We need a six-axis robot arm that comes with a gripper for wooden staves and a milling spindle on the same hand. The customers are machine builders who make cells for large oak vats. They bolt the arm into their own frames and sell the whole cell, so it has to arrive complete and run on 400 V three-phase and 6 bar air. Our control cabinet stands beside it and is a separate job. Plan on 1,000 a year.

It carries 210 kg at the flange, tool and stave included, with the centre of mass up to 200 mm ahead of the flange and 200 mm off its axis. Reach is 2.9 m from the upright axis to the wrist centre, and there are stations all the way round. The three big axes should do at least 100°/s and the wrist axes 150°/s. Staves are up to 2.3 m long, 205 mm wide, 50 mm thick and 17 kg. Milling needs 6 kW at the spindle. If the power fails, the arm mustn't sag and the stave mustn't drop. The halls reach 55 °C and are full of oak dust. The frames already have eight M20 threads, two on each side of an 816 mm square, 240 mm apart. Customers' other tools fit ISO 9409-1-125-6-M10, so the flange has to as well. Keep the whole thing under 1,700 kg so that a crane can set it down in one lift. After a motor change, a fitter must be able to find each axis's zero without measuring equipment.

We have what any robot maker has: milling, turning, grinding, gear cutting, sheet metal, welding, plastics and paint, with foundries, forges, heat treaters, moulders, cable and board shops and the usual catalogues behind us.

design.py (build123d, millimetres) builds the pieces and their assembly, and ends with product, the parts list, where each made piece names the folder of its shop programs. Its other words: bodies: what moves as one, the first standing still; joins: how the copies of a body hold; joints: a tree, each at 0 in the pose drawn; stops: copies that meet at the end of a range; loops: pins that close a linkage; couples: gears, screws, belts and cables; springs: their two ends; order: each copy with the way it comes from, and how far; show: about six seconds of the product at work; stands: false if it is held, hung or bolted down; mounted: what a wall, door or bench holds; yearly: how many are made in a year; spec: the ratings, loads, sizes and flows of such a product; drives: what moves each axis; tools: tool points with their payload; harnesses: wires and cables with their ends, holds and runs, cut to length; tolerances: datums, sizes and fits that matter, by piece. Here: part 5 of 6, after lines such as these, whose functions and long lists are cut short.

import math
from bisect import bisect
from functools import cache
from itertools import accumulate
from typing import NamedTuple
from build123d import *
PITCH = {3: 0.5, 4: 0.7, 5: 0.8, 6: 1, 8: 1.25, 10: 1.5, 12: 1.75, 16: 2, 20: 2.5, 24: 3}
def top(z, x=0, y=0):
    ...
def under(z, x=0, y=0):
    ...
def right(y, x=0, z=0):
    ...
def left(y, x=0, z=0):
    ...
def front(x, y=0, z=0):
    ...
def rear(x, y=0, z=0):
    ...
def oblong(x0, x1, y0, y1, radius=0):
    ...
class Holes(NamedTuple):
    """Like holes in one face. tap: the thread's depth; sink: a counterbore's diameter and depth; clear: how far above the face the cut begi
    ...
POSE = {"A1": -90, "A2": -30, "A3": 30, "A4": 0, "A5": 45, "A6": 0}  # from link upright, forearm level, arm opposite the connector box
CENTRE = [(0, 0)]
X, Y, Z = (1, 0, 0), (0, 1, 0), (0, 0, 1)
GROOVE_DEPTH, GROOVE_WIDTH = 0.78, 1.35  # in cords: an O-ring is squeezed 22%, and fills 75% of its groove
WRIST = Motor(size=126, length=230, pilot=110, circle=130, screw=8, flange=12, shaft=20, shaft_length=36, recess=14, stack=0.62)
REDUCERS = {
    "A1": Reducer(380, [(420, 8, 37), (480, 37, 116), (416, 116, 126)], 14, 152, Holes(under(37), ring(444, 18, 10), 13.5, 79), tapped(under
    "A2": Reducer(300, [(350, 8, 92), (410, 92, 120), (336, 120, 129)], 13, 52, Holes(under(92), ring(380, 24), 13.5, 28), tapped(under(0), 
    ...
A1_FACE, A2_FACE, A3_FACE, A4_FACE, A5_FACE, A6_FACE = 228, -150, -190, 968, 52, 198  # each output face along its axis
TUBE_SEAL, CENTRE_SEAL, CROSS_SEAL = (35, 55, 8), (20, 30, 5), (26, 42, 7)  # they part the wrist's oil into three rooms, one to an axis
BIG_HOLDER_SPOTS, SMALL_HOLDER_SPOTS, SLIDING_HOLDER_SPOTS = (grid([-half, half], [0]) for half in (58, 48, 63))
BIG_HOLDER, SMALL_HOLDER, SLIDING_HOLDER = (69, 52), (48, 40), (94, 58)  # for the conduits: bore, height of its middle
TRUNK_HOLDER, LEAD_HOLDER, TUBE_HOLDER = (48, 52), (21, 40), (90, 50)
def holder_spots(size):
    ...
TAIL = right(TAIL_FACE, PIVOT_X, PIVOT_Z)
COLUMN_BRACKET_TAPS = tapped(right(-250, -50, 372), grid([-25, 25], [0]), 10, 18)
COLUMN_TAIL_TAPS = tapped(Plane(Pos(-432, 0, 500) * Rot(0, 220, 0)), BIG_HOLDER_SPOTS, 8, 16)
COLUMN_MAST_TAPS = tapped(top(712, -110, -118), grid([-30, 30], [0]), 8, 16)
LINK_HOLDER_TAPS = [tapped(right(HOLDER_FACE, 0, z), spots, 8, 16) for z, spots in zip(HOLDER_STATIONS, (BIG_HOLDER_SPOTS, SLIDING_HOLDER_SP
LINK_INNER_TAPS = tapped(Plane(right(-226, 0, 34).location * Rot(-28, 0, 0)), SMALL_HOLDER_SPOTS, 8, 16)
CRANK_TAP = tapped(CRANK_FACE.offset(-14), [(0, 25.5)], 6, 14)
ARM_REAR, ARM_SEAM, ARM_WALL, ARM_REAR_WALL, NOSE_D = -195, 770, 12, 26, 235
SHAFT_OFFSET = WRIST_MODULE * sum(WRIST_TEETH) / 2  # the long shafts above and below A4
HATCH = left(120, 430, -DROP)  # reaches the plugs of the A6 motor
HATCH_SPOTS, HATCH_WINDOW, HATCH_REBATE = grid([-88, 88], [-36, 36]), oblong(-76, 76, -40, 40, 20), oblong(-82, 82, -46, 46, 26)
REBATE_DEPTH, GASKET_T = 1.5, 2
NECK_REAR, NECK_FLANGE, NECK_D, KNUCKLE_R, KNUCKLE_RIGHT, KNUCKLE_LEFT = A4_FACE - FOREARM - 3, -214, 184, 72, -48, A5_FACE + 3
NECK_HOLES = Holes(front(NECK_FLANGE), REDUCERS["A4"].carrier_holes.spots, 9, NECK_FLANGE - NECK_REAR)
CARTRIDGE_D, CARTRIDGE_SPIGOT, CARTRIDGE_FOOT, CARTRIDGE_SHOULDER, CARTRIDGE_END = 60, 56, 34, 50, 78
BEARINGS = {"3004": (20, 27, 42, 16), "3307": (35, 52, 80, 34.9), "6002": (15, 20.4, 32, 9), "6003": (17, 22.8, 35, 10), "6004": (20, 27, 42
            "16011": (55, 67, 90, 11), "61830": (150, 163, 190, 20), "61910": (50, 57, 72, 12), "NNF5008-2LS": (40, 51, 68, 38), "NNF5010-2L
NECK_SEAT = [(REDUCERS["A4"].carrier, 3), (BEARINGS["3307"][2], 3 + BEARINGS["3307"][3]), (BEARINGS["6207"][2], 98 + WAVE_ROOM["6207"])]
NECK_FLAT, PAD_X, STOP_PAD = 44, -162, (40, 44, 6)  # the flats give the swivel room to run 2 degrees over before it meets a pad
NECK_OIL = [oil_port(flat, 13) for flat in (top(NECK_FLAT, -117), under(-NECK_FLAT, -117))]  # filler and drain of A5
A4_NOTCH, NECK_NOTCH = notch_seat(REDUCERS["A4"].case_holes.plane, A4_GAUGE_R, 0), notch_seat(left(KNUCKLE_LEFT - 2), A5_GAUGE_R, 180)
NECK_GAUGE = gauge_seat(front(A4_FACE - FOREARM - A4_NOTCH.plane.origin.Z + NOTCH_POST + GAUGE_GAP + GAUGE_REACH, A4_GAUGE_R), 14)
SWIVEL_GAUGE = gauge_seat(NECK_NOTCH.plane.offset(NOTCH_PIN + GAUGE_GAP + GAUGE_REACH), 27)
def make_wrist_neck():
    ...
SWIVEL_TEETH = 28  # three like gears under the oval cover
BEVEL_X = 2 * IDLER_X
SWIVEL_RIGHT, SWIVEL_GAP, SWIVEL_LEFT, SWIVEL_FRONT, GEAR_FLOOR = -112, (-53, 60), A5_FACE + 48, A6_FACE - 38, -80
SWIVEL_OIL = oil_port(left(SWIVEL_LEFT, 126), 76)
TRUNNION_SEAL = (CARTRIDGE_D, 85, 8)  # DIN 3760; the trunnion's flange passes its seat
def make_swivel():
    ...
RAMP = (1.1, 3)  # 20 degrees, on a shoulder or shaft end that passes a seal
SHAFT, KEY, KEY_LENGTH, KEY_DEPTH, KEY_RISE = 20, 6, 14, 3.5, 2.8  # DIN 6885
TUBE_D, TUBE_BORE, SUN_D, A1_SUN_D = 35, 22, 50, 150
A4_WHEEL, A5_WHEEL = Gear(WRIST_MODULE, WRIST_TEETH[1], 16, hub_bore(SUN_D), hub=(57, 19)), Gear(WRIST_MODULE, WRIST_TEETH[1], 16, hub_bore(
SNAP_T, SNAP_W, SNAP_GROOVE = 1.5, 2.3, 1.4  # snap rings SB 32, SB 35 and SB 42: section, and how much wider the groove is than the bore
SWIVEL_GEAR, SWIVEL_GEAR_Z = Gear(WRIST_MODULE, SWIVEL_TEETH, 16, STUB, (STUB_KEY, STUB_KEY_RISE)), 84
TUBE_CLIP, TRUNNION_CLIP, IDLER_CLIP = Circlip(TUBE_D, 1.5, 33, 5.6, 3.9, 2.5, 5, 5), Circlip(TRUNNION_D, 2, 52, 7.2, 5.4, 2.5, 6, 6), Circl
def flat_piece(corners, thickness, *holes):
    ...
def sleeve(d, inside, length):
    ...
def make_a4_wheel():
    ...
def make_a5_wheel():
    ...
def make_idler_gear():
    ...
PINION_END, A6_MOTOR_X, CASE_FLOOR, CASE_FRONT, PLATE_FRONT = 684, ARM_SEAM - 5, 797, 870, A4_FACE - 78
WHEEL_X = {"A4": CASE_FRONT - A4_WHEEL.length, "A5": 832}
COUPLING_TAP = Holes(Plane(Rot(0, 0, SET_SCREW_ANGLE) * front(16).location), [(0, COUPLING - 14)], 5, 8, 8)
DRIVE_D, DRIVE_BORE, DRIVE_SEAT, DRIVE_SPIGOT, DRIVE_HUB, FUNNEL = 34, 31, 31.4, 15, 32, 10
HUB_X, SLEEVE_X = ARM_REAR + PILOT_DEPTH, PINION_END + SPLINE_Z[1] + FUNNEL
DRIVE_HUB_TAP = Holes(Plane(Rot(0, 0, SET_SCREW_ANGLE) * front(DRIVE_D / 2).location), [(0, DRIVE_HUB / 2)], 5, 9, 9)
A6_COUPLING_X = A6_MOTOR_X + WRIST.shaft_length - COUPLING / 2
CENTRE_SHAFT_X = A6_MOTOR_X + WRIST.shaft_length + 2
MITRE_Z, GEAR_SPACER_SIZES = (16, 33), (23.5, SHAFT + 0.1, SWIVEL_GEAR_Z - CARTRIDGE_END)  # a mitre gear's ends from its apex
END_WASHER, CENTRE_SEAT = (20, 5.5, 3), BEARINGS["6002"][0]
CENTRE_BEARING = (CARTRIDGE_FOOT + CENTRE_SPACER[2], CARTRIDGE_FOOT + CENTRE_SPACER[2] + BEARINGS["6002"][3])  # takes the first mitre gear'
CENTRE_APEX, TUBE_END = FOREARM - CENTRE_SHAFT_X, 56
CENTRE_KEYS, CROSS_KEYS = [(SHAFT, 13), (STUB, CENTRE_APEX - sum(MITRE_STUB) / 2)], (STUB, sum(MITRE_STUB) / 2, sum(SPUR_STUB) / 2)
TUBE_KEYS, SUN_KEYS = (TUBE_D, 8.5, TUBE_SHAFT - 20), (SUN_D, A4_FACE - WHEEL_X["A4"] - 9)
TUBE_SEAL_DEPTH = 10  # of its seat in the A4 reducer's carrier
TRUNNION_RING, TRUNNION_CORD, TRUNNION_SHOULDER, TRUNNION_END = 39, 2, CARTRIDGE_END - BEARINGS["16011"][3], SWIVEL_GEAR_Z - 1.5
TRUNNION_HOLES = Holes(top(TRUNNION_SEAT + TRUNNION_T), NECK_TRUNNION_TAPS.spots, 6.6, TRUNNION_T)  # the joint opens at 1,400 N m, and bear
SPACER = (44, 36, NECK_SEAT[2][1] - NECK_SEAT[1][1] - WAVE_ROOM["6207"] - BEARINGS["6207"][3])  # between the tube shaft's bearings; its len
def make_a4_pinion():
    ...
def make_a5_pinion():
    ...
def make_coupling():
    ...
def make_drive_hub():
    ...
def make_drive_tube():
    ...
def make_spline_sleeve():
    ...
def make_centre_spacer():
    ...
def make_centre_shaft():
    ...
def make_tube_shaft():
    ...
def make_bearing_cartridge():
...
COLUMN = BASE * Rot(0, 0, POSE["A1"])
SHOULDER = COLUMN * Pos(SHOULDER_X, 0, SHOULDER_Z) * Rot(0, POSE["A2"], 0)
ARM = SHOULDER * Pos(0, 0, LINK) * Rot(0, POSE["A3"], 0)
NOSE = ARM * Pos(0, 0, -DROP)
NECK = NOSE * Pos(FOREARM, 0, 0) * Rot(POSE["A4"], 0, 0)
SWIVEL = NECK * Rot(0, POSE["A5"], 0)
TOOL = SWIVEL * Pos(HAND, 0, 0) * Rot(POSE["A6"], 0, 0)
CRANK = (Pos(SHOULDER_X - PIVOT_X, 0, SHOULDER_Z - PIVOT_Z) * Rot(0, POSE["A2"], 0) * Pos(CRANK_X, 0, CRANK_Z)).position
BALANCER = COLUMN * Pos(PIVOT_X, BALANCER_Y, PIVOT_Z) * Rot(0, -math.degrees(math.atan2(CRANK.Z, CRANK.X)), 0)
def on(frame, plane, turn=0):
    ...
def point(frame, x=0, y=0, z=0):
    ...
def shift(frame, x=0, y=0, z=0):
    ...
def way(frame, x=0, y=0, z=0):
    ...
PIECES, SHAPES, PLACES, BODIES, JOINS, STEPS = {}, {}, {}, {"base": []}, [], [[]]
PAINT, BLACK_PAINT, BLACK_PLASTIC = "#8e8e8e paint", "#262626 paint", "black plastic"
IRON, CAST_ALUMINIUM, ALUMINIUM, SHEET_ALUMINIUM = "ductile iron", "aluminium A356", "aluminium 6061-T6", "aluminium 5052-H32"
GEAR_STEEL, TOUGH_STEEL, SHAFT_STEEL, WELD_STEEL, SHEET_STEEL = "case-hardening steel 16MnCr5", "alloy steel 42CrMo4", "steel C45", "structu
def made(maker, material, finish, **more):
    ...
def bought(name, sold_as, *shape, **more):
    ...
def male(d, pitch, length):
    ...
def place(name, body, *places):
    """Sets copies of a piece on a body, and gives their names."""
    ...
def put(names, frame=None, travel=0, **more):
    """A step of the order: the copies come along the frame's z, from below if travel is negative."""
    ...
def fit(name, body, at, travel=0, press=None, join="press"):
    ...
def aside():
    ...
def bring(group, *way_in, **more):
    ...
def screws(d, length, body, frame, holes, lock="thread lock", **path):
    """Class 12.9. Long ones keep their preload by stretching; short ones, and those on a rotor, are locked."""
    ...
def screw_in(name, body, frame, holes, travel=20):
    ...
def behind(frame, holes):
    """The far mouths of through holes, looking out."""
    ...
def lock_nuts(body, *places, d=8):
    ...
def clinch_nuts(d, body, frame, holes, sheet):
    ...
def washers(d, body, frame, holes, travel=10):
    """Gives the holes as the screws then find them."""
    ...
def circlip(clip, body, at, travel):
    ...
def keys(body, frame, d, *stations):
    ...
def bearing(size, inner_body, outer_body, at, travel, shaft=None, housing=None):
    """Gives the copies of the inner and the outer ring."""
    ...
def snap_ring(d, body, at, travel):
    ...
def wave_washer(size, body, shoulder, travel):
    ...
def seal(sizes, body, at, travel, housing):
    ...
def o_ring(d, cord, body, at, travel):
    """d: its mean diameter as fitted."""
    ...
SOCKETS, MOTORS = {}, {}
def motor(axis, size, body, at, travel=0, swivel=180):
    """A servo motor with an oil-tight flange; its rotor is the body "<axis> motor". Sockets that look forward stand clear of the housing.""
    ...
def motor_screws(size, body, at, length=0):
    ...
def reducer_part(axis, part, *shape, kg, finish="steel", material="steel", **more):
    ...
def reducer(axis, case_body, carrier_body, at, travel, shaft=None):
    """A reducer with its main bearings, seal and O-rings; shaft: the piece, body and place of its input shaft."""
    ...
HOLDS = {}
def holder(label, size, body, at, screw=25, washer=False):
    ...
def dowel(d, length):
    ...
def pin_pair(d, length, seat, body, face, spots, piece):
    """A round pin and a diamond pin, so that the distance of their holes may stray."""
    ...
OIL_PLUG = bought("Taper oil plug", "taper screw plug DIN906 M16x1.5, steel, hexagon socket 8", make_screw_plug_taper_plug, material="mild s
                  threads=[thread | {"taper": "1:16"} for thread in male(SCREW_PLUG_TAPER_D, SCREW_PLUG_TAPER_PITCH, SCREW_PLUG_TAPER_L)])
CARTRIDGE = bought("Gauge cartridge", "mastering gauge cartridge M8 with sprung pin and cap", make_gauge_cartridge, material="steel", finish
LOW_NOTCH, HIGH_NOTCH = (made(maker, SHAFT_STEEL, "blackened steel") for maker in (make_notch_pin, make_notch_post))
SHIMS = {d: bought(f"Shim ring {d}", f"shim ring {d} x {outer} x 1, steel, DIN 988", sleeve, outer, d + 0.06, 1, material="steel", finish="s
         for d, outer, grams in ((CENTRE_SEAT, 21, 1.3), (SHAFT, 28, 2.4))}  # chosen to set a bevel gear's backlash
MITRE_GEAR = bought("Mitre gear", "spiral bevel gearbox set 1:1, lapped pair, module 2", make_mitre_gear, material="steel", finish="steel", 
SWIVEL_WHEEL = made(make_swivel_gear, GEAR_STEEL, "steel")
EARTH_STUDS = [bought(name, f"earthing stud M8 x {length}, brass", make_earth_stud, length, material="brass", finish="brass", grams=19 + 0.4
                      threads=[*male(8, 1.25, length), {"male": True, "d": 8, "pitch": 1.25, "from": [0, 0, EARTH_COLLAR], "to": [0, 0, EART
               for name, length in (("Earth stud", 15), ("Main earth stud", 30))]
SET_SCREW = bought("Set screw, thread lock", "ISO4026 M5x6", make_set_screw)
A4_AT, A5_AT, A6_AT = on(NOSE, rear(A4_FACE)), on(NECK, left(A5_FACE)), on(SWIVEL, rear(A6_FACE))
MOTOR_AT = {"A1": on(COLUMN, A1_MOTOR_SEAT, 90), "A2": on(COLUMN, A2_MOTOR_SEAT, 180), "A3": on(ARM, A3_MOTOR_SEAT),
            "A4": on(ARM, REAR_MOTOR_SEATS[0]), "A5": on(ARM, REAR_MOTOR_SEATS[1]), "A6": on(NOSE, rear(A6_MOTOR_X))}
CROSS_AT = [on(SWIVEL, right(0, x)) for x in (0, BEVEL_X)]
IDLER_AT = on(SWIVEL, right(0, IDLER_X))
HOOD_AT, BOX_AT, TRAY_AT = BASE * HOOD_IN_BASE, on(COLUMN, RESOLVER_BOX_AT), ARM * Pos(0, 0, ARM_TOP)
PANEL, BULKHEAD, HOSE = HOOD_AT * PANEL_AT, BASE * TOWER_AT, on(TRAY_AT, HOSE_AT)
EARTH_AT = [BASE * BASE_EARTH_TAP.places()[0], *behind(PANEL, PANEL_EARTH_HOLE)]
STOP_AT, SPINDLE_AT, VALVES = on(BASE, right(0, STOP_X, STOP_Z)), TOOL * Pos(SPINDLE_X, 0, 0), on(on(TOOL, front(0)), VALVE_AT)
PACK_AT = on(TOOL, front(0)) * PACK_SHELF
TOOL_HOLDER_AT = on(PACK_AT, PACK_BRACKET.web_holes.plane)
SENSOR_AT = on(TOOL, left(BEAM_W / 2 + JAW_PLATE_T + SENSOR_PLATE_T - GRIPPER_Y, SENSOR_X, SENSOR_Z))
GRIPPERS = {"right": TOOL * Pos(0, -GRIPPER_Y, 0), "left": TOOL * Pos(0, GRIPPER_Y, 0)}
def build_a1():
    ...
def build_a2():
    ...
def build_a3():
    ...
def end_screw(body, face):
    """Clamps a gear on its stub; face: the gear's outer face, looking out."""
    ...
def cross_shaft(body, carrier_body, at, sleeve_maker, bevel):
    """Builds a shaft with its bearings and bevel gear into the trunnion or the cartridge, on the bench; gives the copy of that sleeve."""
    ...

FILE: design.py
def along_nose(x, z=0):
    return on(NOSE, front(x, 0, z))


def build_neck():
    """The neck on the A4 reducer, with the shafts of A5 and A6 in it."""
    neck, back = fit(made(make_wrist_neck, IRON, PAINT), "neck", NECK), on(NECK, rear(0))
    fit(LOW_NOTCH, "neck", on(NECK, NECK_NOTCH.plane), 20, neck)
    wave_washer("6207", "neck", on(NECK, rear(NECK_REAR + NECK_SEAT[2][1])), 110)
    aside()
    tube = fit(made(make_tube_shaft, TOUGH_STEEL, "steel"), "A5 tube", along_nose(WHEEL_X["A5"]))
    circlip(TUBE_CLIP, "A5 tube", along_nose(A4_FACE - TUBE_CLIP.t), -140)
    bearing("3307", "A5 tube", "neck", along_nose(A4_FACE), 190, tube, neck)
    fit(made(make_spacer, SHEET_STEEL, "steel"), "A5 tube", along_nose(A4_FACE + BEARINGS["3307"][3]), 170)
    bearing("6207", "A5 tube", "neck", along_nose(A4_FACE + BEARINGS["3307"][3] + SPACER[2]), 110, tube)
    keys("A5 tube", along_nose(WHEEL_X["A5"]), TUBE_D, TUBE_KEYS[2])
    bevel = fit(reducer_part("A5", "bevel pinion", make_a5_bevel_pinion, kg=0.8), "A5 tube", back, -100, tube)
    seal(CENTRE_SEAL, "A5 tube", on(NECK, front(-TUBE_END)), 30, bevel)  # a fitting sleeve covers each keyway and groove that passes a lip
    aside()
    shaft = fit(made(make_centre_shaft, "hardened shaft steel", "steel"), "A6 motor", along_nose(CENTRE_SHAFT_X))
    bearing("6002", "A6 motor", "A5 tube", back * Pos(0, 0, CENTRE_BEARING[0]), -40, shaft, bevel)
    bring("centre shaft", back, -400)
    snap_ring(32, "A5 tube", back * Pos(0, 0, CENTRE_BEARING[0] - SNAP_T), -30)
    fit(made(make_centre_spacer, SHAFT_STEEL, "steel"), "A6 motor", back * Pos(0, 0, CARTRIDGE_FOOT), -30)
    fit(SHIMS[CENTRE_SEAT], "A6 motor", back * Pos(0, 0, MITRE_Z[1]), -25)
    for row in CENTRE_KEYS:
        keys("A6 motor", along_nose(CENTRE_SHAFT_X), *row)
    fit(MITRE_GEAR, "A6 motor", back, -25)
    end_screw("A6 motor", on(back, under(MITRE_Z[0])))
    bring("wrist shafts", back, 240)
    aside()
    reducer("A4", "forearm", "neck", A4_AT, 0, (reducer_part("A4", "sun shaft", make_a4_sun_shaft, kg=0.75), "A4 sun", A4_AT))
    fit(HIGH_NOTCH, "forearm", on(A4_AT, A4_NOTCH.plane), 20, "A4 reducer case-1")
    seal(TUBE_SEAL, "neck", A4_AT * Pos(0, 0, TUBE_SEAL_DEPTH - TUBE_SEAL[2]), -20, "A4 reducer carrier-1")
    bring("A4 reducer", A4_AT, 180)
    for half, side in ((NECK_HOLES.spots[:8], 150), (NECK_HOLES.spots[8:], -150)):
        screws(8, 30, "neck", NECK, NECK_HOLES._replace(spots=half), path=[shift(NECK, x=34), shift(NECK, z=side)])
    length, width, t = STOP_PAD
    pad = bought("A5 stop pad", f"self-adhesive polyurethane buffer pad {length} x {width} x {t}, 90 Shore A", flat_piece, oblong(-length / 2, length / 2, -width / 2, width / 2, 4), t,
                 material="rubber", finish="black rubber", grams=17)
    for flat in (top(NECK_FLAT, PAD_X), under(-NECK_FLAT, PAD_X)):
        fit(pad, "neck", on(NECK, flat), 20, neck, "glue")
    for port in NECK_OIL:
        screw_in(OIL_PLUG, "neck", NECK, port)


def fit_pinion(axis, maker, z):
    """Both bearings are pressed on at the bench; then the front one is pushed past the wheels into the plate."""
    body, at = f"{axis} pinion", along_nose(PINION_END, z)
    aside()
    pinion = fit(made(maker, GEAR_STEEL, "steel"), body, at)
    bearing("6003", body, "forearm", along_nose(CASE_FRONT, z), 15, pinion, "Bearing plate-1")
    bearing("6004", body, "forearm", along_nose(CASE_FLOOR - 12, z), -120, pinion)
    bring(body, at, -60)


def build_wrist():
    offsets, sun = {"A4": SHAFT_OFFSET, "A5": -SHAFT_OFFSET}, "A4 reducer sun shaft-1"
    aside()
    build_neck()
    fit(made(make_bearing_plate, CAST_ALUMINIUM, PAINT), "forearm", along_nose(CASE_FRONT), -100)
    bearing("61910", "A4 sun", "forearm", along_nose(CASE_FRONT), -85, sun)
    keys("A4 sun", A4_AT, *SUN_KEYS)
    fit(made(make_a4_wheel, GEAR_STEEL, "steel"), "A4 sun", along_nose(WHEEL_X["A4"]), -80, sun)
    circlip(TUBE_CLIP, "A5 tube", along_nose(WHEEL_X["A5"] + A5_WHEEL.width), -50)
    keys("A5 tube", along_nose(WHEEL_X["A5"]), TUBE_D, TUBE_KEYS[1])
    fit(made(make_a5_wheel, GEAR_STEEL, "steel"), "A5 tube", along_nose(WHEEL_X["A5"]), -80, "Tube shaft-1")
    for axis, maker in (("A4", make_a4_pinion), ("A5", make_a5_pinion)):
        fit_pinion(axis, maker, offsets[axis])
    at = along_nose(A6_COUPLING_X)
    fit(made(make_coupling, SHAFT_STEEL, "blackened steel"), "A6 motor", at, -40)  # it runs in the oil, and the motor's shaft may slide in it
    screw_in(SET_SCREW, "A6 motor", at, COUPLING_TAP, 10)
    aside()
    case = fit(made(make_wrist_gear_case, CAST_ALUMINIUM, PAINT), "forearm", along_nose(ARM_SEAM))
    for z in offsets.values():
        seal((SHAFT, 35, 7), "forearm", along_nose(CASE_SHOULDER - 8, z), 100, case)
        wave_washer("6004", "forearm", along_nose(CASE_SHOULDER, z), 100)
    pin_pair(8, 24, 12, "forearm", along_nose(CASE_FRONT), DOWEL_SPOTS, case)
    for port in CASE_OIL:
        screw_in(OIL_PLUG, "forearm", along_nose(ARM_SEAM), port)
    bring("gear case", at, -200)  # its joint, the A6 motor's and the oval cover's get liquid flange sealant, which is not drawn
    motor("A6", WRIST, "forearm", MOTOR_AT["A6"], 100)
    motor_screws(WRIST, "forearm", MOTOR_AT["A6"])
    bring("wrist", at, 260)
    screws(10, 180, "forearm", A4_AT, REDUCERS["A4"].case_holes)
    screw_in(CARTRIDGE, "neck", NECK, NECK_GAUGE, 32)
    for axis, z in offsets.items():
        body, at = f"{axis} motor", along_nose(HUB_X, z)
        aside()
        tube = fit(made(make_drive_tube, WELD_STEEL, "blackened steel"), body, at * Pos(0, 0, DRIVE_HUB))
        hub = fit(made(make_drive_hub, WELD_STEEL, "blackened steel"), body, at, -30, tube, "weld")
        fit(made(make_spline_sleeve, TOUGH_STEEL, "blackened steel"), body, on(NOSE, rear(SLEEVE_X, 0, z)), -30, tube, "weld")
        JOINS.append([hub, motor(axis, WRIST, "forearm", MOTOR_AT[axis], 40, swivel=0), "press"])
        screw_in(SET_SCREW, body, at, DRIVE_HUB_TAP._replace(plane=COUPLING_TAP.plane), 10)
        bring(body, MOTOR_AT[axis], 940)
        motor_screws(WRIST, "forearm", MOTOR_AT[axis])


def build_swivel():
    swivel, = put(place(made(make_swivel, IRON, PAINT), "swivel", SWIVEL), on(SWIVEL, front(0)), 230)
    trunnion = cross_shaft("A6 first shaft", "neck", CROSS_AT[0], make_trunnion, MITRE_GEAR)
    screws(6, 16, "neck", CROSS_AT[0], TRUNNION_HOLES)  # the thread lock also seals their holes
    seal(TRUNNION_SEAL, "swivel", CROSS_AT[0] * Pos(0, 0, TRUNNION_SHOULDER - RAMP[1] - TRUNNION_SEAL[2]), 70, swivel)
    bearing("16011", "neck", "swivel", CROSS_AT[0] * Pos(0, 0, TRUNNION_SHOULDER), 70, trunnion)  # its outer ring floats; the reducer's two bearings take the thrust
    circlip(TRUNNION_CLIP, "neck", CROSS_AT[0] * Pos(0, 0, CARTRIDGE_END), 50)
    case_at = on(SWIVEL, left(A5_FACE))
    reducer("A5", "swivel", "neck", case_at, 100, (reducer_part("A5", "bevel wheel", make_a5_bevel_wheel, kg=0.9), "A5 input", on(NECK, left(0))))
    PLACES["A5 reducer carrier"] = [A5_AT]
    screws(8, 25, "swivel", case_at, REDUCERS["A5"].case_holes)
    screws(8, 60, "neck", A5_AT, REDUCERS["A5"].carrier_holes)
    cover_at = on(case_at, ROUND_COVER_TAPS.plane)
    fit(made(make_round_cover, CAST_ALUMINIUM, PAINT), "swivel", cover_at, 20)
    screws(6, 16, "swivel", cover_at, ROUND_COVER_HOLES)
    JOINS.append([cross_shaft("A6 second shaft", "swivel", CROSS_AT[1], make_bearing_cartridge, reducer_part("A6", "bevel pinion", make_mitre_gear, kg=0.11)), swivel, "press"])
    for body, at in zip(("A6 first shaft", "A6 second shaft"), CROSS_AT):
        fit(SWIVEL_WHEEL, body, at * Pos(0, 0, SWIVEL_GEAR_Z), 40)
        end_screw(body, at * Pos(0, 0, SWIVEL_GEAR_Z + SWIVEL_GEAR.width))
    pin = fit(made(make_idler_pin, TOUGH_STEEL, "steel"), "swivel", IDLER_AT * Pos(0, 0, -GEAR_FLOOR - 24), 60, swivel)
    aside()
    idler = fit(made(make_idler_gear, GEAR_STEEL, "steel"), "A6 idler", IDLER_AT * Pos(0, 0, SWIVEL_GEAR_Z) * Rot(0, 0, 180 / SWIVEL_TEETH))
    bearing("6202", "swivel", "A6 idler", IDLER_AT * Pos(0, 0, 86), 20, pin, idler)
    snap_ring(35, "A6 idler", IDLER_AT * Pos(0, 0, 97), 20)
    bring("idler", IDLER_AT, 40)
    circlip(IDLER_CLIP, "swivel", IDLER_AT * Pos(0, 0, 97), 20)
    cover_at = on(SWIVEL, right(SWIVEL_RIGHT))
    fit(made(make_oval_cover, CAST_ALUMINIUM, PAINT), "swivel", cover_at, 20)
    screws(6, 16, "swivel", cover_at, OVAL_HOLES)
    reducer("A6", "swivel", "flange", A6_AT, -60, (reducer_part("A6", "bevel wheel", make_a6_bevel_wheel, kg=0.25), "A6 input", on(SWIVEL, front(BEVEL_X))))
    screws(8, 30, "swivel", A6_AT, REDUCERS["A6"].case_holes)
    fit(made(make_tool_flange, TOUGH_STEEL, "blackened steel"), "flange", on(TOOL, front(0)), 20)
    screws(8, 20, "flange", on(TOOL, front(0)), FLANGE_HOLES)
    screw_in(OIL_PLUG, "swivel", SWIVEL, SWIVEL_OIL)
    screw_in(CARTRIDGE, "swivel", SWIVEL, SWIVEL_GAUGE, 32)

def build_balancer():
    along, pivot = lambda x: on(BALANCER, front(x)), on(COLUMN, TAIL)
    rubber = dict(material="rubber", finish="black rubber")
    thread = lambda is_male, d, start, end, axis=Z: {"male": is_male, "d": d, "pitch": FINE, "from": [start * k for k in axis], "to": [end * k for k in axis]}
    aside()
    threads = [thread(False, EYE_THREAD, BARREL_X[0], SPIGOT_END), thread(True, NUT_THREAD, HEAD_X[1] + RELIEF, BARREL_X[1])]
    fit(made(make_balancer_barrel, WELD_STEEL, BLACK_PAINT, threads=threads), "balancer", along(0) * Rot(0, 0, -90))
    fit(made(make_thrust_collar, SHAFT_STEEL, "blackened steel"), "balancer", along(BARREL_SHOULDER), 100)
    aside()
    fit(made(make_balancer_manifold, WELD_STEEL, BLACK_PAINT), "balancer", BALANCER)
    for x, travel in zip(HEAD_RINGS, (-20, 20)):
        o_ring(HEAD_GROOVE[0] - HEAD_CORD, HEAD_CORD, "balancer", along(x), travel)
    bring("manifold", along(0), 90)
    aside()
    at = along(CRANK.length - PISTON_TO_PIN)
    threads = [thread(True, ROD_THREAD_D, 0, PISTON - ROD_PILOT[1] - RELIEF), thread(True, ROD_THREAD_D, ROD_SHOULDER + RELIEF, ROD_SHOULDER + ROD_SCREWED)]
    fit(made(make_piston_rod, TOUGH_STEEL, "chrome", threads=threads), "piston", at)
    o_ring(ROD_PILOT[0] + (1 - 2 * GROOVE_DEPTH) * ROD_CORD, ROD_CORD, "piston", at * Pos(0, 0, ROD_RING_Z), -40)
    fit(made(make_piston, IRON, "steel", threads=[thread(False, ROD_THREAD_D, 0, PISTON - ROD_PILOT[1] - 1)]), "piston", at, -40)
    fit(bought("Piston seal", "piston seal 63 x 53 x 8, polyurethane, 400 bar", sleeve, BARREL_BORE + 1.2, 53, 6.4, grams=9, **rubber), "piston", at * Pos(0, 0, 14.8), -25)
    bring("piston", at, -500)  # piston, both eyes and the gland nut are screwed on with thread lock, which is not listed
    aside()
    gland = fit(made(make_balancer_gland, "cast iron", BLACK_PAINT), "balancer", along(0))
    fit(bought("Rod seal", "cased rod seal 36 x 46 x 8, polyurethane, 400 bar", make_shaft_seal, ROD_D - 1.2, 46, 8, grams=9, **rubber), "balancer", on(BALANCER, rear(422)), 20, gland)
    fit(bought("Rod wiper", "cased wiper 36 x 46 x 5, polyurethane", make_shaft_seal, ROD_D - 1.2, 46, 5, grams=6, **rubber), "balancer", along(464), 20, gland)
    fit(bought("Gland seal", "static cylinder seal 63 x 58.2 x 4, polyurethane", sleeve, BARREL_BORE + 0.8, 58.2, 3, grams=2, **rubber), "balancer", along(419.5), -15)
    bring("gland", at, 150)
    fit(made(make_gland_nut, SHAFT_STEEL, "blackened steel", threads=[thread(False, NUT_THREAD, HEAD_X[1], BARREL_X[1])]), "balancer", along(0), 130)
    eye, = put(place(made(make_balancer_eye, WELD_STEEL, BLACK_PAINT, threads=[thread(True, EYE_THREAD, BARREL_X[0] + RELIEF, SPIGOT_END, X)]), "balancer", BALANCER), at, -40)
    inner, _ = bearing("NNF5010-2LS", "column", "balancer", pivot * Pos(0, 0, 25), 70, housing=eye)
    fit(made(make_pivot_spacer, SHEET_STEEL, "blackened steel"), "column", pivot, -40)
    at, width = on(BALANCER, right(0, CRANK.length), 180), BEARINGS["NNF5008-2LS"][3]
    rod_eye, = put(place(made(make_rod_eye, SHAFT_STEEL, "blackened steel", threads=ROD_EYE_TAP.threads()), "piston", at * Pos(0, 0, -ROD_EYE_W / 2)), along(0), 40)
    bearing("NNF5008-2LS", "link", "piston", at * Pos(0, 0, -width / 2), 60, housing=rod_eye)
    for side in (at, at * Rot(180, 0, 0)):
        fit(made(make_crank_spacer, SHEET_STEEL, "blackened steel"), "link", side * Pos(0, 0, width / 2), 20)
    vessel = bought("Accumulator", "diaphragm accumulator 0.95 L, 330 bar, M22x1.5", make_accumulator, material="steel", finish=BLACK_PAINT, grams=4200, threads=male(22, 1.5, 14))
    gauge = bought("Pressure gauge", "pressure gauge 63, 0 to 400 bar, back entry M12x1.5", make_pressure_gauge, material="stainless steel", finish="white paint", grams=200, threads=male(12, 1.5, 11))
    for name, port in ((vessel, ACCUMULATOR_PORTS[0]), (vessel, ACCUMULATOR_PORTS[1]), (gauge, GAUGE_PORT)):
        inside, outside, t = sizes = BONDED_SEALS[port.d]
        sold_as, at = f"bonded seal M{port.d}, {inside} x {outside} x {t}, nitrile, 400 bar", on(BALANCER, port.plane)
        put([*place(bought(f"Bonded seal M{port.d} ring", sold_as, sleeve, outside, bonded_web(*sizes), t, material="steel", finish="zinc steel", grams=round(0.0043 * (outside ** 2 - inside ** 2) * t, 1)), "balancer", at),
             *place(bought(f"Bonded seal M{port.d} lip", sold_as, make_bonded_lip, *sizes, material="rubber NBR", finish="black rubber", grams=0.2), "balancer", at)], at, 10)
        screw_in(name, "balancer", BALANCER, port._replace(plane=port.plane.offset(t)))
    plug = bought("Burst plug", "reverse-acting burst disc 315 bar in a plug M16x1.5 with captive FKM ring", make_burst_plug, material="steel", finish="zinc steel", grams=55, threads=male(16, 1.5, 12))
    screw_in(plug, "balancer", BALANCER, OIL_WAY)  # it blows downward
    coupling = bought("Test coupling", "test coupling M12x1.5 with check valve, cap and captive FKM ring, 630 bar", make_test_coupling, material="steel", finish="zinc steel", grams=70, threads=male(12, 1.5, 10))
    for port in (FILL_PORT, BLEED_PORT):
        screw_in(coupling, "balancer", BALANCER, port)
    breather = bought("Breather", "sintered bronze breather M8x1", make_breather, material="brass", finish="bronze", grams=8, threads=male(8, 1, 4.5))
    screw_in(breather, "balancer", along(0) * Rot(0, 0, -90), BARREL_VENT)
    bring("balancer", path=[shift(BALANCER, x=-120), shift(pivot, z=200)])
    pin = fit(made(make_pivot_pin, TOUGH_STEEL, "blackened steel"), "column", pivot, 170)
    JOINS.append([inner, pin, "press"])
    screws(12, 160, "column", pivot, washers(12, "column", pivot, PIVOT_TAP))
    cap_at = on(BALANCER, REAR_EYE_TAPS.plane)
    fit(made(make_pivot_cap, ALUMINIUM, BLACK_PAINT), "balancer", cap_at, 25)
    screws(6, 16, "balancer", cap_at, CAP_HOLES)
    screws(6, 6, "balancer", cap_at, CAP_PULLER)
    fit(made(make_crank_pin, TOUGH_STEEL, "blackened steel"), "link", on(SHOULDER, CRANK_TAP.plane), 180)
    screws(6, 16, "link", on(SHOULDER, CRANK_TAP.plane), CRANK_PIN_HOLE)


BULKHEADS = {  # no plug fits another's socket
    "Data socket": (55, "M17 signal bulkhead socket, 8 contacts, potted back shell", make_panel_socket, 17, SOCKET_FRONT),
    "Spindle socket": (70, "M23 power bulkhead socket, 6 contacts, 630 V 28 A, potted back shell", make_panel_socket, 23, SOCKET_FRONT),
    "Valve socket": (45, "M12 A-coded bulkhead socket, 5 contacts, potted back shell", make_panel_socket, 12, SOCKET_FRONT),
    "Air bulkhead": (60, "push-in bulkhead fitting for 10 mm hose", make_air_bulkhead)}


def bulkheads(names, body, frame, holes):
    thread = {"male": False, "d": 20, "pitch": 1, "from": [0, 0, 0], "to": [0, 0, 5]}
    nut = bought("Panel nut", "bulkhead nut M20x1", make_nut, 20, 26, 5, material="brass", finish="nickel", grams=11, threads=[thread])
    for name, at, back in zip(names, holes.places(), behind(frame, holes)):
        grams, *sold = BULKHEADS[name]
        fit(bought(name, *sold, material="brass", finish="nickel", grams=grams, threads=male(20, 1, 12)), body, frame * at, 30)
        fit(nut, body, back, 30)


def standoff(d, height, material, finish, grams):
    _, stud, depth = STANDOFFS[d]
    threads = [*male(d, PITCH[d], stud), *Holes(top(height), CENTRE, d, depth, depth).threads()]
    return bought(f"Standoff M{d}", f"hexagon standoff M{d} x {height:g}, male and female", make_standoff, d, height, material=material, finish=finish, grams=grams, threads=threads)


def build_electrics():
    fit(made(make_resolver_box, CAST_ALUMINIUM, BLACK_PAINT), "column", BOX_AT, 30)
    screws(6, 16, "column", BOX_AT, BOX_FIXING)
    screw_in(standoff(3, BOARD_Z - BOX_FLOOR, "brass", "nickel", 2), "column", BOX_AT, BOX_BOARD_TAPS)
    fit(made(make_resolver_board, "FR4", "green"), "column", BOX_AT * Pos(0, 0, BOARD_Z), 30)
    screws(3, 6, "column", BOX_AT * Pos(0, 0, BOARD_Z), BOARD_HOLES)
    gland = bought("Cable gland", "EMC cable gland M16x1.5 for 5 to 9 mm", make_cable_gland, material="brass", finish="nickel", grams=28, threads=male(16, 1.5, 8))
    screw_in(gland, "column", BOX_AT, BOX_GLAND_TAPS)
    at = on(COLUMN, COLUMN_MAST_TAPS.plane, 180) * Pos(0, -MAST_REACH, BRACKET_T)
    aside()
    fit(made(make_mast_bracket, SHEET_STEEL, BLACK_PAINT), "column", at)
    holder("mast", TRUNK_HOLDER, "column", on(at, MAST_HOLDER), washer=True)
    bring("mast", at, 200)
    screws(8, 20, "column", at, MAST_BRACKET.shelf_holes)
    holder("tail", BIG_HOLDER, "column", on(COLUMN, COLUMN_TAIL_TAPS.plane))
    at = COLUMN * Pos(COLUMN_BRACKET_TAPS.plane.origin) * Rot(0, 0, 180) * Pos(0, 0, 40)
    put(place(made(make_side_bracket, SHEET_STEEL, BLACK_PAINT), "column", at), on(at, left(0)), 30)
    screws(10, 20, "column", at, SIDE_BRACKET.web_holes)
    holder("arm side", SMALL_HOLDER, "column", on(at, top(0, *SIDE_SMALL), 90), washer=True)
    at = on(at, top(0, *SIDE_BIG), 90)
    riser = bought("Riser", f"spacer sleeve 20 x 8.4 x {SIDE_RISER}", sleeve, 20, 8.4, SIDE_RISER, material="aluminium", finish="aluminium", grams=25)
    put(place(riser, "column", *[at * Pos(*spot) for spot in BIG_HOLDER_SPOTS]), at, 20)
    holder("tool side", BIG_HOLDER, "column", at * Pos(0, 0, SIDE_RISER), 50)
    for label, size, taps in zip(("tool low", "tool high", "arm low"), (BIG_HOLDER, SLIDING_HOLDER, SMALL_HOLDER), [*LINK_HOLDER_TAPS, LINK_INNER_TAPS]):
        holder(label, size, "link", on(SHOULDER, taps.plane))
    aside()
    stay = fit(made(make_tray_stay, SHEET_STEEL, BLACK_PAINT), "forearm", TRAY_AT)
    clinch_nuts(6, "forearm", TRAY_AT, STAY_FIXING, stay)
    bring("stay", TRAY_AT, 40)
    screws(8, 16, "forearm", TRAY_AT, STAY_HOLES)
    aside()
    tray = fit(made(make_retractor_tray, SHEET_ALUMINIUM, BLACK_PAINT), "forearm", TRAY_AT)
    for holes in (TRAY_COVER_HOLES, TRAY_INTERFACE_HOLES):
        clinch_nuts(6, "forearm", TRAY_AT, holes, tray)
    guide = bought("Hose guide", "polyamide sliding collar for corrugated conduit, 69 mm, with four inserts M5", make_hose_guide, material="PA6", finish="#4a4a4a plastic", grams=210, threads=GUIDE_TAPS.threads())
    fit(guide, "forearm", on(TRAY_AT, GUIDE_AT), 30)
    screws(5, 16, "forearm", TRAY_AT, GUIDE_FIXING)
    for label, (size, seat) in TRAY_HOLDERS.items():
        holder(label, size, "forearm", on(TRAY_AT, seat), 30)
        lock_nuts("forearm", *behind(TRAY_AT, Holes(seat, holder_spots(size), 9, TRAY_T)))
    bring("retractor", TRAY_AT, 150)
    screws(10, 20, "forearm", TRAY_AT, TRAY_FIXING)
    screws(6, 16, "forearm", TRAY_AT, TRAY_STAY_HOLES)
    fit(made(make_spring_tube, ALUMINIUM, "aluminium"), "forearm", HOSE, -420, "Tube clamp-1", "clamp")
    fit(made(make_retractor_spring, "spring steel", "zinc steel"), "forearm", HOSE * Pos(0, 0, SPRING_X[0]), -410)
    collar = bought("Spring collar", "split polyamide spring collar for corrugated conduit, 69 mm", make_spring_collar, material="PA6", finish=BLACK_PLASTIC, grams=90,
                    threads=[thread for tap in COLLAR_TAPS for thread in tap.threads()])
    fit(collar, "collar", HOSE, -70)
    for tap in COLLAR_TAPS:
        screws(5, 8, "collar", HOSE, tap, "nylon patch")
    at = TRAY_AT * INTERFACE_AT
    fit(made(make_interface_bracket, SHEET_STEEL, "zinc steel"), "forearm", at, -30)
    screws(6, 16, "forearm", at, INTERFACE.shelf_holes)
    bulkheads(("Spindle socket", "Valve socket", "Air bulkhead"), "forearm", at, INTERFACE.web_holes)


def build_connector_box():
    aside()
    bulkhead = fit(made(make_connector_bulkhead, SHEET_STEEL, BLACK_PAINT), "base", BULKHEAD)
    for d, holes in zip((4, 6, 6, 6), (BULKHEAD_LIP_HOLES, ENTRY_FIXING, *BULKHEAD_SIDE_HOLES)):
        clinch_nuts(d, "base", BULKHEAD, holes, bulkhead)
    at = on(BULKHEAD, ENTRY_AT)
    clamp = fit(bought("Entry clamp", f"split polyamide cable entry clamp, {TRUNK_HOLDER[0]} mm", make_entry_clamp, material="PA6", finish=BLACK_PLASTIC, grams=150), "base", at, 30)
    HOLDS["foot"] = {"by": clamp, "at": point(at, z=ENTRY_T / 2), "along": way(at, *Z)}
    screws(6, 25, "base", at, ENTRY_HOLES)
    bring("bulkhead", at, -250)
    screws(6, 12, "base", BULKHEAD, BULKHEAD_FIXING)
    fit(EARTH_STUDS[0], "base", EARTH_AT[0], 20)
    lock_nuts("base", EARTH_AT[0] * Pos(0, 0, EARTH_COLLAR + LUG_T))
    aside()
    panel = fit(made(make_connector_panel, SHEET_STEEL, "#4a4a4a paint"), "base", PANEL)
    for d, holes in zip((4, 6, 6), (PANEL_POWER_HOLES, *PANEL_SIDE_HOLES)):
        clinch_nuts(d, "base", PANEL, holes, panel)
    at = PANEL * Pos(*POWER_SOCKET_SPOT)
    fit(bought("Motor socket", "heavy-duty bulkhead socket 24 B, 36 contacts, 690 V 40 A", make_power_socket, material="aluminium", finish="aluminium", grams=420), "base", at, 30)
    screws(4, 10, "base", at, POWER_SOCKET_HOLES)
    bulkheads(BULKHEADS, "base", PANEL, PANEL_HOLES)
    # The main earth stud bears on bare metal and has a nut of its own; the cell's protective conductor goes between the two washers.
    fit(EARTH_STUDS[1], "base", EARTH_AT[1], 35)
    fit(bought("Nut M8", "ISO4032 M8", make_nut, 8, 13, 6.8), "base", PANEL * PANEL_EARTH_HOLE.places()[0], 30)
    stack = PANEL_EARTH_HOLE._replace(plane=top(6.8))
    for _ in range(2):
        stack = washers(8, "base", PANEL, stack, 25)
    lock_nuts("base", PANEL * stack.places()[0])
    lock_nuts("base", EARTH_AT[1] * Pos(0, 0, EARTH_COLLAR + LUG_T))
    for spot in BLANK_SPOTS:
        fit(bought("Blanking plug", "snap-in hole plug 25 mm", make_blanking_plug, material="PA6", finish="light grey plastic", grams=4), "base", PANEL * Pos(*spot), 15, panel, "snap")
    bring("connector panel", on(BASE, rear(0)), 250)
    screws(4, 10, "base", PANEL, PANEL_FOOT_HOLES)


def elbow_at(side, port):
    return on(GRIPPERS[side], top(CYLINDER_Z + ELBOW_SEAT_Z, AIR_PORTS[port]), ELBOW_TURNS[side][port])


def build_gripper(side, frame):
    jaw, across = f"{side} jaw", lambda y: on(frame, right(y))
    mine = lambda holes: holes._replace(spots=[spot for spot in holes.spots if (spot[0] > 0) == (side == "left")])
    guide, cylinder = "profile rail and carriage 25, standard, 280 long", "air cylinder ISO 15552, bore 80, stroke 160, 6 bar, with push-in elbows and position transmitter 24 V"
    aside()
    beam = fit(made(make_gripper_beam, ALUMINIUM, "aluminium"), "flange", frame)
    rail_at = frame * Pos(0, 0, BEAM_Z[0])
    fit(bought("Rail", guide, make_rail, material="steel", finish="blackened steel", grams=900), "flange", rail_at, -30)
    screws(6, 25, "flange", rail_at, RAIL_HOLES)
    carriage = bought("Rail carriage", guide, make_carriage, material="steel", finish="blackened steel", grams=510, threads=CARRIAGE_TAPS.threads())
    put(place(carriage, jaw, rail_at * Pos(CARRIAGE_X, 0, 0)), on(frame, front(0)), 275)
    fit(made(make_jaw_bridge, ALUMINIUM, "aluminium"), jaw, frame, -30)
    screws(6, 20, jaw, frame, BRIDGE_HOLES)
    outer = BEAM_GUSSET_TAPS[side == "left"]
    put(place(made(make_gusset, ALUMINIUM, "aluminium"), "flange", across(BEAM_W / 2 + GUSSET_T if side == "left" else -BEAM_W / 2)), on(frame, outer.plane), 20)
    screws(8, 20, "flange", frame, outer._replace(plane=outer.plane.offset(GUSSET_T)))
    bring(f"{side} beam", on(frame, front(0)), 40)
    screws(12, 35, "flange", on(TOOL, front(0)), mine(TOOL_BEAM_HOLES))
    at, thread = frame * Pos(0, 0, CYLINDER_Z), {"male": True, "d": 20, "pitch": 1.5, "from": [ROD_THREAD[0], 0, 0], "to": [ROD_THREAD[1], 0, 0]}
    put([*place(bought("Air cylinder", cylinder, make_air_cylinder, material="aluminium", finish="aluminium", grams=2900, threads=CYLINDER_TAPS.threads()), "flange", at),
         *place(bought("Position transmitter", cylinder, make_position_transmitter, material="PA6", finish=BLACK_PLASTIC, grams=40), "flange", at),
         *place(bought("Air elbow", cylinder, make_air_elbow, material="brass", finish="nickel", grams=35), "flange", *[elbow_at(side, port) for port in (0, 1)]),
         *place(bought("Air cylinder rod", cylinder, make_air_piston, material="steel", finish="chrome", grams=1400, threads=[thread]), jaw, at)], on(frame, front(0)), 30)
    screws(10, 30, "flange", on(TOOL, front(0)), mine(TOOL_CYLINDER_HOLES))
    low, gas_spring = frame * Pos(0, 0, GAS_SPRING_Z), "gas spring 500 N, rod 10, tube 22, stroke 180, 510 long over its two inline ball joints M8"
    stud = lambda start, tip: [{"male": True, "d": 8, "pitch": 1.25, "from": [start, 0, 0], "to": [tip, 0, 0]}]
    put([*place(bought("Gas spring", gas_spring, make_gas_spring_tube, material="steel", finish=BLACK_PAINT, grams=350, threads=stud(TOOL_T, TOOL_T - GAS_STUD)), "flange", low),
         *place(bought("Gas spring rod", gas_spring, make_gas_spring_rod, material="steel", finish="blackened steel", grams=200, threads=stud(PUSHER_X[0], PUSHER_X[0] + GAS_STUD)), jaw, low)],
        on(frame, front(0)), 30)
    fit(bought("Rod lock nut", "ISO4035 M20x1.5", make_nut, 20, 30, 10), jaw, on(at, front(PUSHER_X[0] - 10)), 40)
    put(place(made(make_moving_jaw, ALUMINIUM, "aluminium"), jaw, frame), on(frame, front(0)), 50)
    for y, bridge, pusher in zip((-CHEEK_GAP / 2, CHEEK_GAP / 2 + CHEEK_T), BRIDGE_TAPS, PUSHER_TAPS):
        put(place(made(make_jaw_cheek, ALUMINIUM, "aluminium"), jaw, across(y)), on(frame, bridge.plane), 20)
        screws(8, 25, jaw, frame, bridge._replace(plane=bridge.plane.offset(CHEEK_T), spots=bridge.spots + pusher.spots))
    for y, foot, bar in zip((-BEAM_W / 2, BEAM_W / 2 + JAW_PLATE_T), BEAM_JAW_TAPS, FIXED_JAW_TAPS):
        face = foot.plane.offset(JAW_PLATE_T)
        for x, z in JAW_DOWEL_SPOTS:
            fit(dowel(8, 24), "flange", frame * Pos(x, 0, z) * face.offset(-24).location, 30, beam)
        put(place(made(make_jaw_plate, ALUMINIUM, "aluminium"), "flange", across(y)), on(frame, face), 20)
        screws(8, 25, "flange", frame, foot._replace(plane=face))
        if y < 0:
            put(place(made(make_fixed_jaw, ALUMINIUM, "aluminium"), "flange", frame), on(frame, face), -30)
        if y > 0 and side == "right":
            screws(8, 25, "flange", frame, bar._replace(plane=face, spots=bar.spots[:1]))
            put(place(made(make_sensor_plate, SHEET_STEEL, "zinc steel"), "flange", across(y + SENSOR_PLATE_T)), on(frame, face), 20)
            face, bar = face.offset(SENSOR_PLATE_T), bar._replace(spots=bar.spots[1:])
        screws(8, 25, "flange", frame, bar._replace(plane=face))


def build_heel_and_sensor(frame):
    sensor = bought("Stave sensor", "photoelectric proximity sensor 24 V, 32 x 40 x 12, range 150 mm, M8 plug", make_stave_sensor, material="ABS", finish=BLACK_PLASTIC, grams=22)
    fit(sensor, "flange", SENSOR_AT, 20)
    screws(3, 16, "flange", SENSOR_AT, washers(3, "flange", SENSOR_AT, SENSOR_HOLES))
    aside()
    heel = fit(made(make_jaw_heel, ALUMINIUM, "aluminium"), "flange", frame)
    fit(made(make_teach_tip, SHAFT_STEEL, "blackened steel"), "flange", on(frame, TIP_SEAT.plane), 25, heel)
    bring("heel", on(frame, front(0)), 30)
    screws(8, 45, "flange", frame, HEEL_HOLES)


def build_guard():
    guard, at = made(make_guard_plate, ALUMINIUM, "aluminium"), TOOL * Pos(0, 0, GUARD_Z)
    upper, (rear_holes, front_holes) = at * Pos(0, 0, GUARD_T + GUARD_POST[2]), GUARD_HOLES
    post = bought("Guard post", "spacer sleeve {} x {} x {}".format(*GUARD_POST), sleeve, *GUARD_POST, material="aluminium", finish="aluminium", grams=10)
    aside()
    fit(guard, "flange", at)
    put(place(post, "flange", *[at * seat for holes in GUARD_HOLES for seat in holes.places()]), at, 20)
    fit(guard, "flange", upper, 20)
    screws(6, 70, "flange", upper, front_holes)
    lock_nuts("flange", *behind(at, front_holes), d=6)
    bring("guard", at, 80)
    screws(6, 75, "flange", upper, rear_holes)

def build_tool():
    face = on(TOOL, front(0))
    fit(made(make_centring_ring, SHAFT_STEEL, "blackened steel"), "flange", face * Pos(0, 0, -8), 20)
    fit(dowel(10, 20), "flange", face * Pos(*FLANGE_PIN.spots[0], -10), 20, "Tool flange-1")
    aside()
    fit(made(make_tool_plate, ALUMINIUM, "aluminium"), "flange", face)
    for side, frame in GRIPPERS.items():
        build_gripper(side, frame)
    valves = "IO-Link valve terminal, two 5/2 double-solenoid valves 24 V 2 W, with check valves, pressure switch and three sensor inputs"
    fit(bought("Valve terminal", valves, make_valve_block, material="aluminium", finish="aluminium", grams=1500), "flange", VALVES, 20)
    screws(6, 16, "flange", VALVES, VALVE_HOLES)
    build_heel_and_sensor(GRIPPERS["right"])
    fit(made(make_pack_bracket, SHEET_STEEL, "zinc steel"), "flange", PACK_AT, -30)
    screws(8, 20, "flange", PACK_AT, PACK_BRACKET.shelf_holes)
    holder("tool", BIG_HOLDER, "flange", TOOL_HOLDER_AT, washer=True)
    bring("gripper", face, 120)
    screws(10, 30, "flange", face, TOOL_FLANGE_HOLES)
    fit(made(make_spindle_saddle, ALUMINIUM, "aluminium"), "flange", face * Pos(0, 0, TOOL_T), 40)
    screws(10, 40, "flange", face * Pos(0, 0, TOOL_T), SADDLE_HOLES)
    spindle = "electric spindle motor 400 V 7.5 kW 12 N m, 12000 rpm, with HSK-F63 arbor"
    put([*place(bought("Spindle motor", spindle, make_spindle_housing, material="aluminium", finish="#3c3c3c paint", grams=19000), "flange", SPINDLE_AT),
         *place(bought("Spindle rotor", spindle, make_spindle_shaft, material="steel", finish="steel", grams=9000, threads=ARBOR_TAP.threads()), "cutter", SPINDLE_AT)], face, 40)
    screws(8, 25, "flange", SPINDLE_AT, SPINDLE_HOLES)
    build_guard()
    fit(bought("Cutter", "spiral planing head 104 x 200, bore 30, carbide knives", make_cutter, material="aluminium", finish="aluminium", grams=3200), "cutter", SPINDLE_AT, -200)
    screws(12, 35, "cutter", SPINDLE_AT, CUTTER_HOLE)


def close_covers():
    put(place(made(make_connector_hood, SHEET_STEEL, BLACK_PAINT), "base", HOOD_AT), on(BASE, rear(0)), 340)
    screws(8, 16, "base", HOOD_AT, HOOD_TOP_HOLES)
    for holes in HOOD_SIDE_HOLES:
        screws(6, 12, "base", HOOD_AT, holes)
    at = BOX_AT * Pos(0, 0, BOX_H)
    gasket = bought("Lid gasket", "self-adhesive EPDM foam gasket, 2 mm", make_gasket, BOX_REBATE, BOX_ROOM, material="foam", finish="black rubber", grams=1)
    fit(gasket, "column", at * Pos(0, 0, -REBATE_DEPTH), 10, "Resolver box-1", "glue")
    fit(made(make_resolver_box_lid, SHEET_ALUMINIUM, BLACK_PAINT), "column", at, 20)
    screws(4, 10, "column", at, LID_HOLES)
    at = on(ARM, HATCH)
    gasket = bought("Hatch gasket", "self-adhesive EPDM foam strip, 6 x 2 mm", make_gasket, HATCH_REBATE, HATCH_WINDOW, material="foam", finish="black rubber", grams=1)
    fit(gasket, "forearm", at * Pos(0, 0, -REBATE_DEPTH), 10, "Forearm-1", "glue")
    aside()
    hatch = fit(made(make_hatch_cover, SHEET_ALUMINIUM, PAINT), "forearm", at)
    clinch_nuts(4, "forearm", at, FRAME_FIXING, hatch)
    bring("hatch", at, 20)
    screws(6, 12, "forearm", at, HATCH_HOLES)
    frame = bought("Entry frame", "split cable entry frame with gasket and slit grommets for 10 and 5.4 mm, IP65", make_entry_frame, material="PA6", finish=BLACK_PLASTIC, grams=60)
    fit(frame, "forearm", on(at, FRAME_AT), 20)
    screws(4, 20, "forearm", on(at, FRAME_AT), FRAME_HOLES)
    at = TRAY_AT * Pos(0, 0, TRAY_T)
    screw_in(standoff(6, PILLAR_H, "steel", "zinc steel", 72), "forearm", at, ROOF_HOLES._replace(plane=Plane.XY))
    aside()
    fit(made(make_retractor_cover, "ABS", "#303030 plastic"), "forearm", at)
    glide = bought("Glide pad", "polyamide glide pad 60 x 60 x 12 with insert M6", make_glide_pad, material="PA6", finish=BLACK_PLASTIC, grams=48, threads=GLIDE_TAP.threads())
    fit(glide, "forearm", *behind(at, GLIDE_HOLE), 20)
    screws(6, 12, "forearm", at, washers(6, "forearm", at, GLIDE_HOLE), "nylon patch")  # liquid thread lock would crack the ABS
    bring("retractor cover", at, 130)
    for holes in (RETRACTOR_HOLES, ROOF_HOLES):
        screws(6, 16, "forearm", at, washers(6, "forearm", at, holes), "nylon patch")
    stave, = put(place(bought("Stave", "oak stave for a vat", make_stave, material="oak", finish="oak", grams=17000, prop=True), "flange", on(TOOL, front(JAW_X - STAVE_T))), TOOL, 200)
    JOINS.extend([stave, f"Fixed jaw-{k}", "rests"] for k in (1, 2))  # it is squeezed against them with 2 x 3.5 kN


for stage in (build_a1, build_a2, build_a3, build_wrist, build_swivel, build_balancer, build_electrics, build_connector_box, build_tool, close_covers):
    stage()


# ---------------------------------------------------------------- wiring
# The controller's cabinet holds the drives, the contactors and the stop circuit; a stop cuts the drives and drops the brakes.
#   400 V three-phase, six servo amplifiers -> motor socket -> A1 to A3 (23 A, 6 mm2, M40) and A4 to A6 (6.5 A, 1.5 mm2, M23), each with its earth core
#     the cores are insulated for 90 C: at 55 C a 6 mm2 cable bears 23 A in the trunk, and its motor's stall current (28 A; 10.5 A in 1.5 mm2) while the other axes rest
#     wound for 70 and 52 V per 1,000 rpm, the motors induce 371 V at A1's top speed (5,300 rpm) and 354 V at A5's (6,800 rpm)
#   24 V, brake driver, 1.2 A a brake -> motor socket -> two cores of each motor cable
#   24 V, 0.2 A, and RS-422 -> data socket -> resolver board -> six resolvers and their motors' PT1000
#   400 V three-phase, spindle inverter, 13 A -> spindle sockets on base and forearm -> spindle and its thermistor
#   earth: the cell's protective conductor -> outer end of the panel's stud -> earth lead -> base
#   24 V IO-Link port, class B, 0.2 A for sensors and 0.2 A for coils -> valve sockets -> valve terminal with its pressure switch -> each cylinder's position transmitter
#   6 bar -> air bulkheads -> valve terminal -> both cylinders


def led(frame, *points):
    return [point(frame, *p) for p in points]


def spot(frame, at, along, **more):
    return {"at": point(frame, *at), "along": way(frame, *along), **more}


def end(copy, by, frame, at, out, **more):
    return {"on": copy, "by": by, "at": point(frame, *at), "out": way(frame, *out), **more}


def motor_end(axis, k):
    copy, seat, plug = SOCKETS[axis][k]
    return end(copy, f"M{plug} {(6, 8)[k]}", seat, SOCKET_MOUTHS[plug], X, keyed="by its insert and its lead's length")


def cable(kind, start, finish, nets, colours, amps, first=1):
    cores = [[net, str(first + k), str(k + 1), colour, load] for k, (net, colour, load) in enumerate(zip(nets, colours, amps))]
    return {"kind": f"{len(cores)}x{kind} screened {'twisted-pair ' * (colours is SIGNAL_CORES)}robot cable", "from": start, "to": finish, "cores": cores}


POWER_CORES, SIGNAL_CORES = ["black", "brown", "grey", "green-yellow", "red", "blue"], ["white", "brown", "green", "yellow", "grey", "pink", "blue", "red"]


def motor_cable(k):
    size, amps = (6, 23) if k < 4 else (1.5, 6.5)
    nets = [f"U{k}", f"V{k}", f"W{k}", "PE", f"BRAKE{k}+", f"BRAKE{k}-"]
    return cable(size, "motors", f"A{k} power", nets, POWER_CORES, [amps] * 3 + [0, 1.2, 1.2], 6 * k - 5)


def resolver_cable(k):
    return cable(0.14, f"J{k}", f"A{k} resolver", resolver_nets(k), SIGNAL_CORES, [0.03] * 8)


def box_parts(*numbers):
    """The board's plugs, their glands, and the runs between them."""
    seats = BOX_GLAND_TAPS.places()
    return ({f"J{k}": {"board": "Resolver board-1", "ref": f"J{k}", "fitted_in_place": True, "keyed": "each lies behind its own gland"} for k in numbers},
            {f"gland {k}": spot(BOX_AT * seats[k - 1], (0, 0, 14), Z, by=f"Cable gland-{k}") for k in numbers}, [[f"J{k}", 62, f"gland {k}"] for k in numbers])


def covered(cover, *via):
    return {"via": list(via), "cover": cover}


TOOL_CONDUIT, ARM_CONDUIT, DOWN = "conduit 52", "conduit 36", (0, 0, -1)
BOX_ENDS, BOX_HOLDS, BOX_RUNS = box_parts(1, 3, 4, 5, 6, 7)
A2_ENDS, A2_HOLDS, A2_RUNS = box_parts(2)
ARM_SOCKETS = {name: TRAY_AT * INTERFACE_AT * at for name, at in zip(("spindle", "valves", "air"), INTERFACE.web_holes.places())}
WRIST_HOLDS = {name: HOLDS.pop(name) for name in ("loop", "tool")}
SENSOR_CORES = ["brown", "white", "blue", "black", "grey"]
TOOL_CABLES = [
    cable(4, "spindle in", "spindle", ["U7", "V7", "W7", "PE", "PTC+", "PTC-"], POWER_CORES, [13] * 3 + [0, 0.01, 0.01]),
    cable(0.25, "valves in", "valves", ["L+", "P24", "L-", "C/Q", "N24"], SENSOR_CORES, [0.2, 0.2, 0.2, 0.02, 0.2]),
    {"kind": "black PU hose 10x7", "d": 10, "from": "air in", "to": "air"}]
CABLE_SET = {
    "name": "Cable set",
    "after": "Cutter-1",
    "ends": {
        "motors": end("Motor socket-1", "mould", PANEL, (*POWER_SOCKET_SPOT, -14), DOWN, fitted_in_place=True),
        **{name: end(socket, "mould", PANEL, (*at, -SOCKET_TAIL), DOWN, fitted_in_place=True)
           for name, socket, at in zip(("data", "spindle in", "valves in"), ("Data socket-1", "Spindle socket-2", "Valve socket-2"), PANEL_HOLES.spots)},
        "air in": end("Air bulkhead-2", "fitting", PANEL, (*AIR_SPOT, -12), DOWN),
        **{f"{axis} power": motor_end(axis, 0) for axis in POSE},
        **{f"{axis} resolver": motor_end(axis, 1) for axis in POSE if axis != "A2"},
        **BOX_ENDS,
        **{name: end(f"{kind} socket-1", "mould", ARM_SOCKETS[name], (0, 0, -SOCKET_TAIL), DOWN, fitted_in_place=True) for name, kind in (("spindle", "Spindle"), ("valves", "Valve"))},
        "air": end("Air bulkhead-1", "fitting", ARM_SOCKETS["air"], (0, 0, -12), DOWN)},
    "holds": {
        **HOLDS, **BOX_HOLDS,
        **{f"hatch {kind}": spot(on(on(ARM, HATCH), FRAME_AT), (0, y, FRAME_T / 2), Z, by="Entry frame-1", after="Entry frame-1") for kind, (y, _) in FRAME_LEADS.items()},
        "top": spot(COLUMN, (-30, -24, 680), Z), "well": spot(COLUMN, (-235, -25, 665), Z), "box": spot(COLUMN, (-5, 170, 800), (1, 0.7, 0)),
        "elbow": spot(on(TRAY_AT, TRAY_HOLDERS["arm elbow"][1]), (0, -70, SMALL_HOLDER[1]), Y), "rear": spot(ARM, (-110, 150, 136), X),
        "mouth": spot(on(TRAY_AT, TRAY_HOLDERS["tool elbow"][1]), (0, -38, BIG_HOLDER[1]), Y)},
    "runs": [
        covered("braid", "motors", 195, "foot"),
        *[[name, length, "foot"] for name, length in (("data", 205), ("spindle in", 180), ("valves in", 185), ("air in", 215))],
        # The trunk lies in a wide loop on the base's floor sheet, so that 1.5 m of it share the twist of A1. It is clamped untwisted with A1 at 0.
        covered("braid", "foot", 1560, *led(BASE, (-240, -35, 100), (-120, -160, 55), (60, -190, 32), (185, -80, 30), (160, 65, 32), (50, 85, 65), (0, 15, 170), (0, 0, 260), (0, 0, 430)), "mast"),
        covered("braid", "mast", 37, "top"),
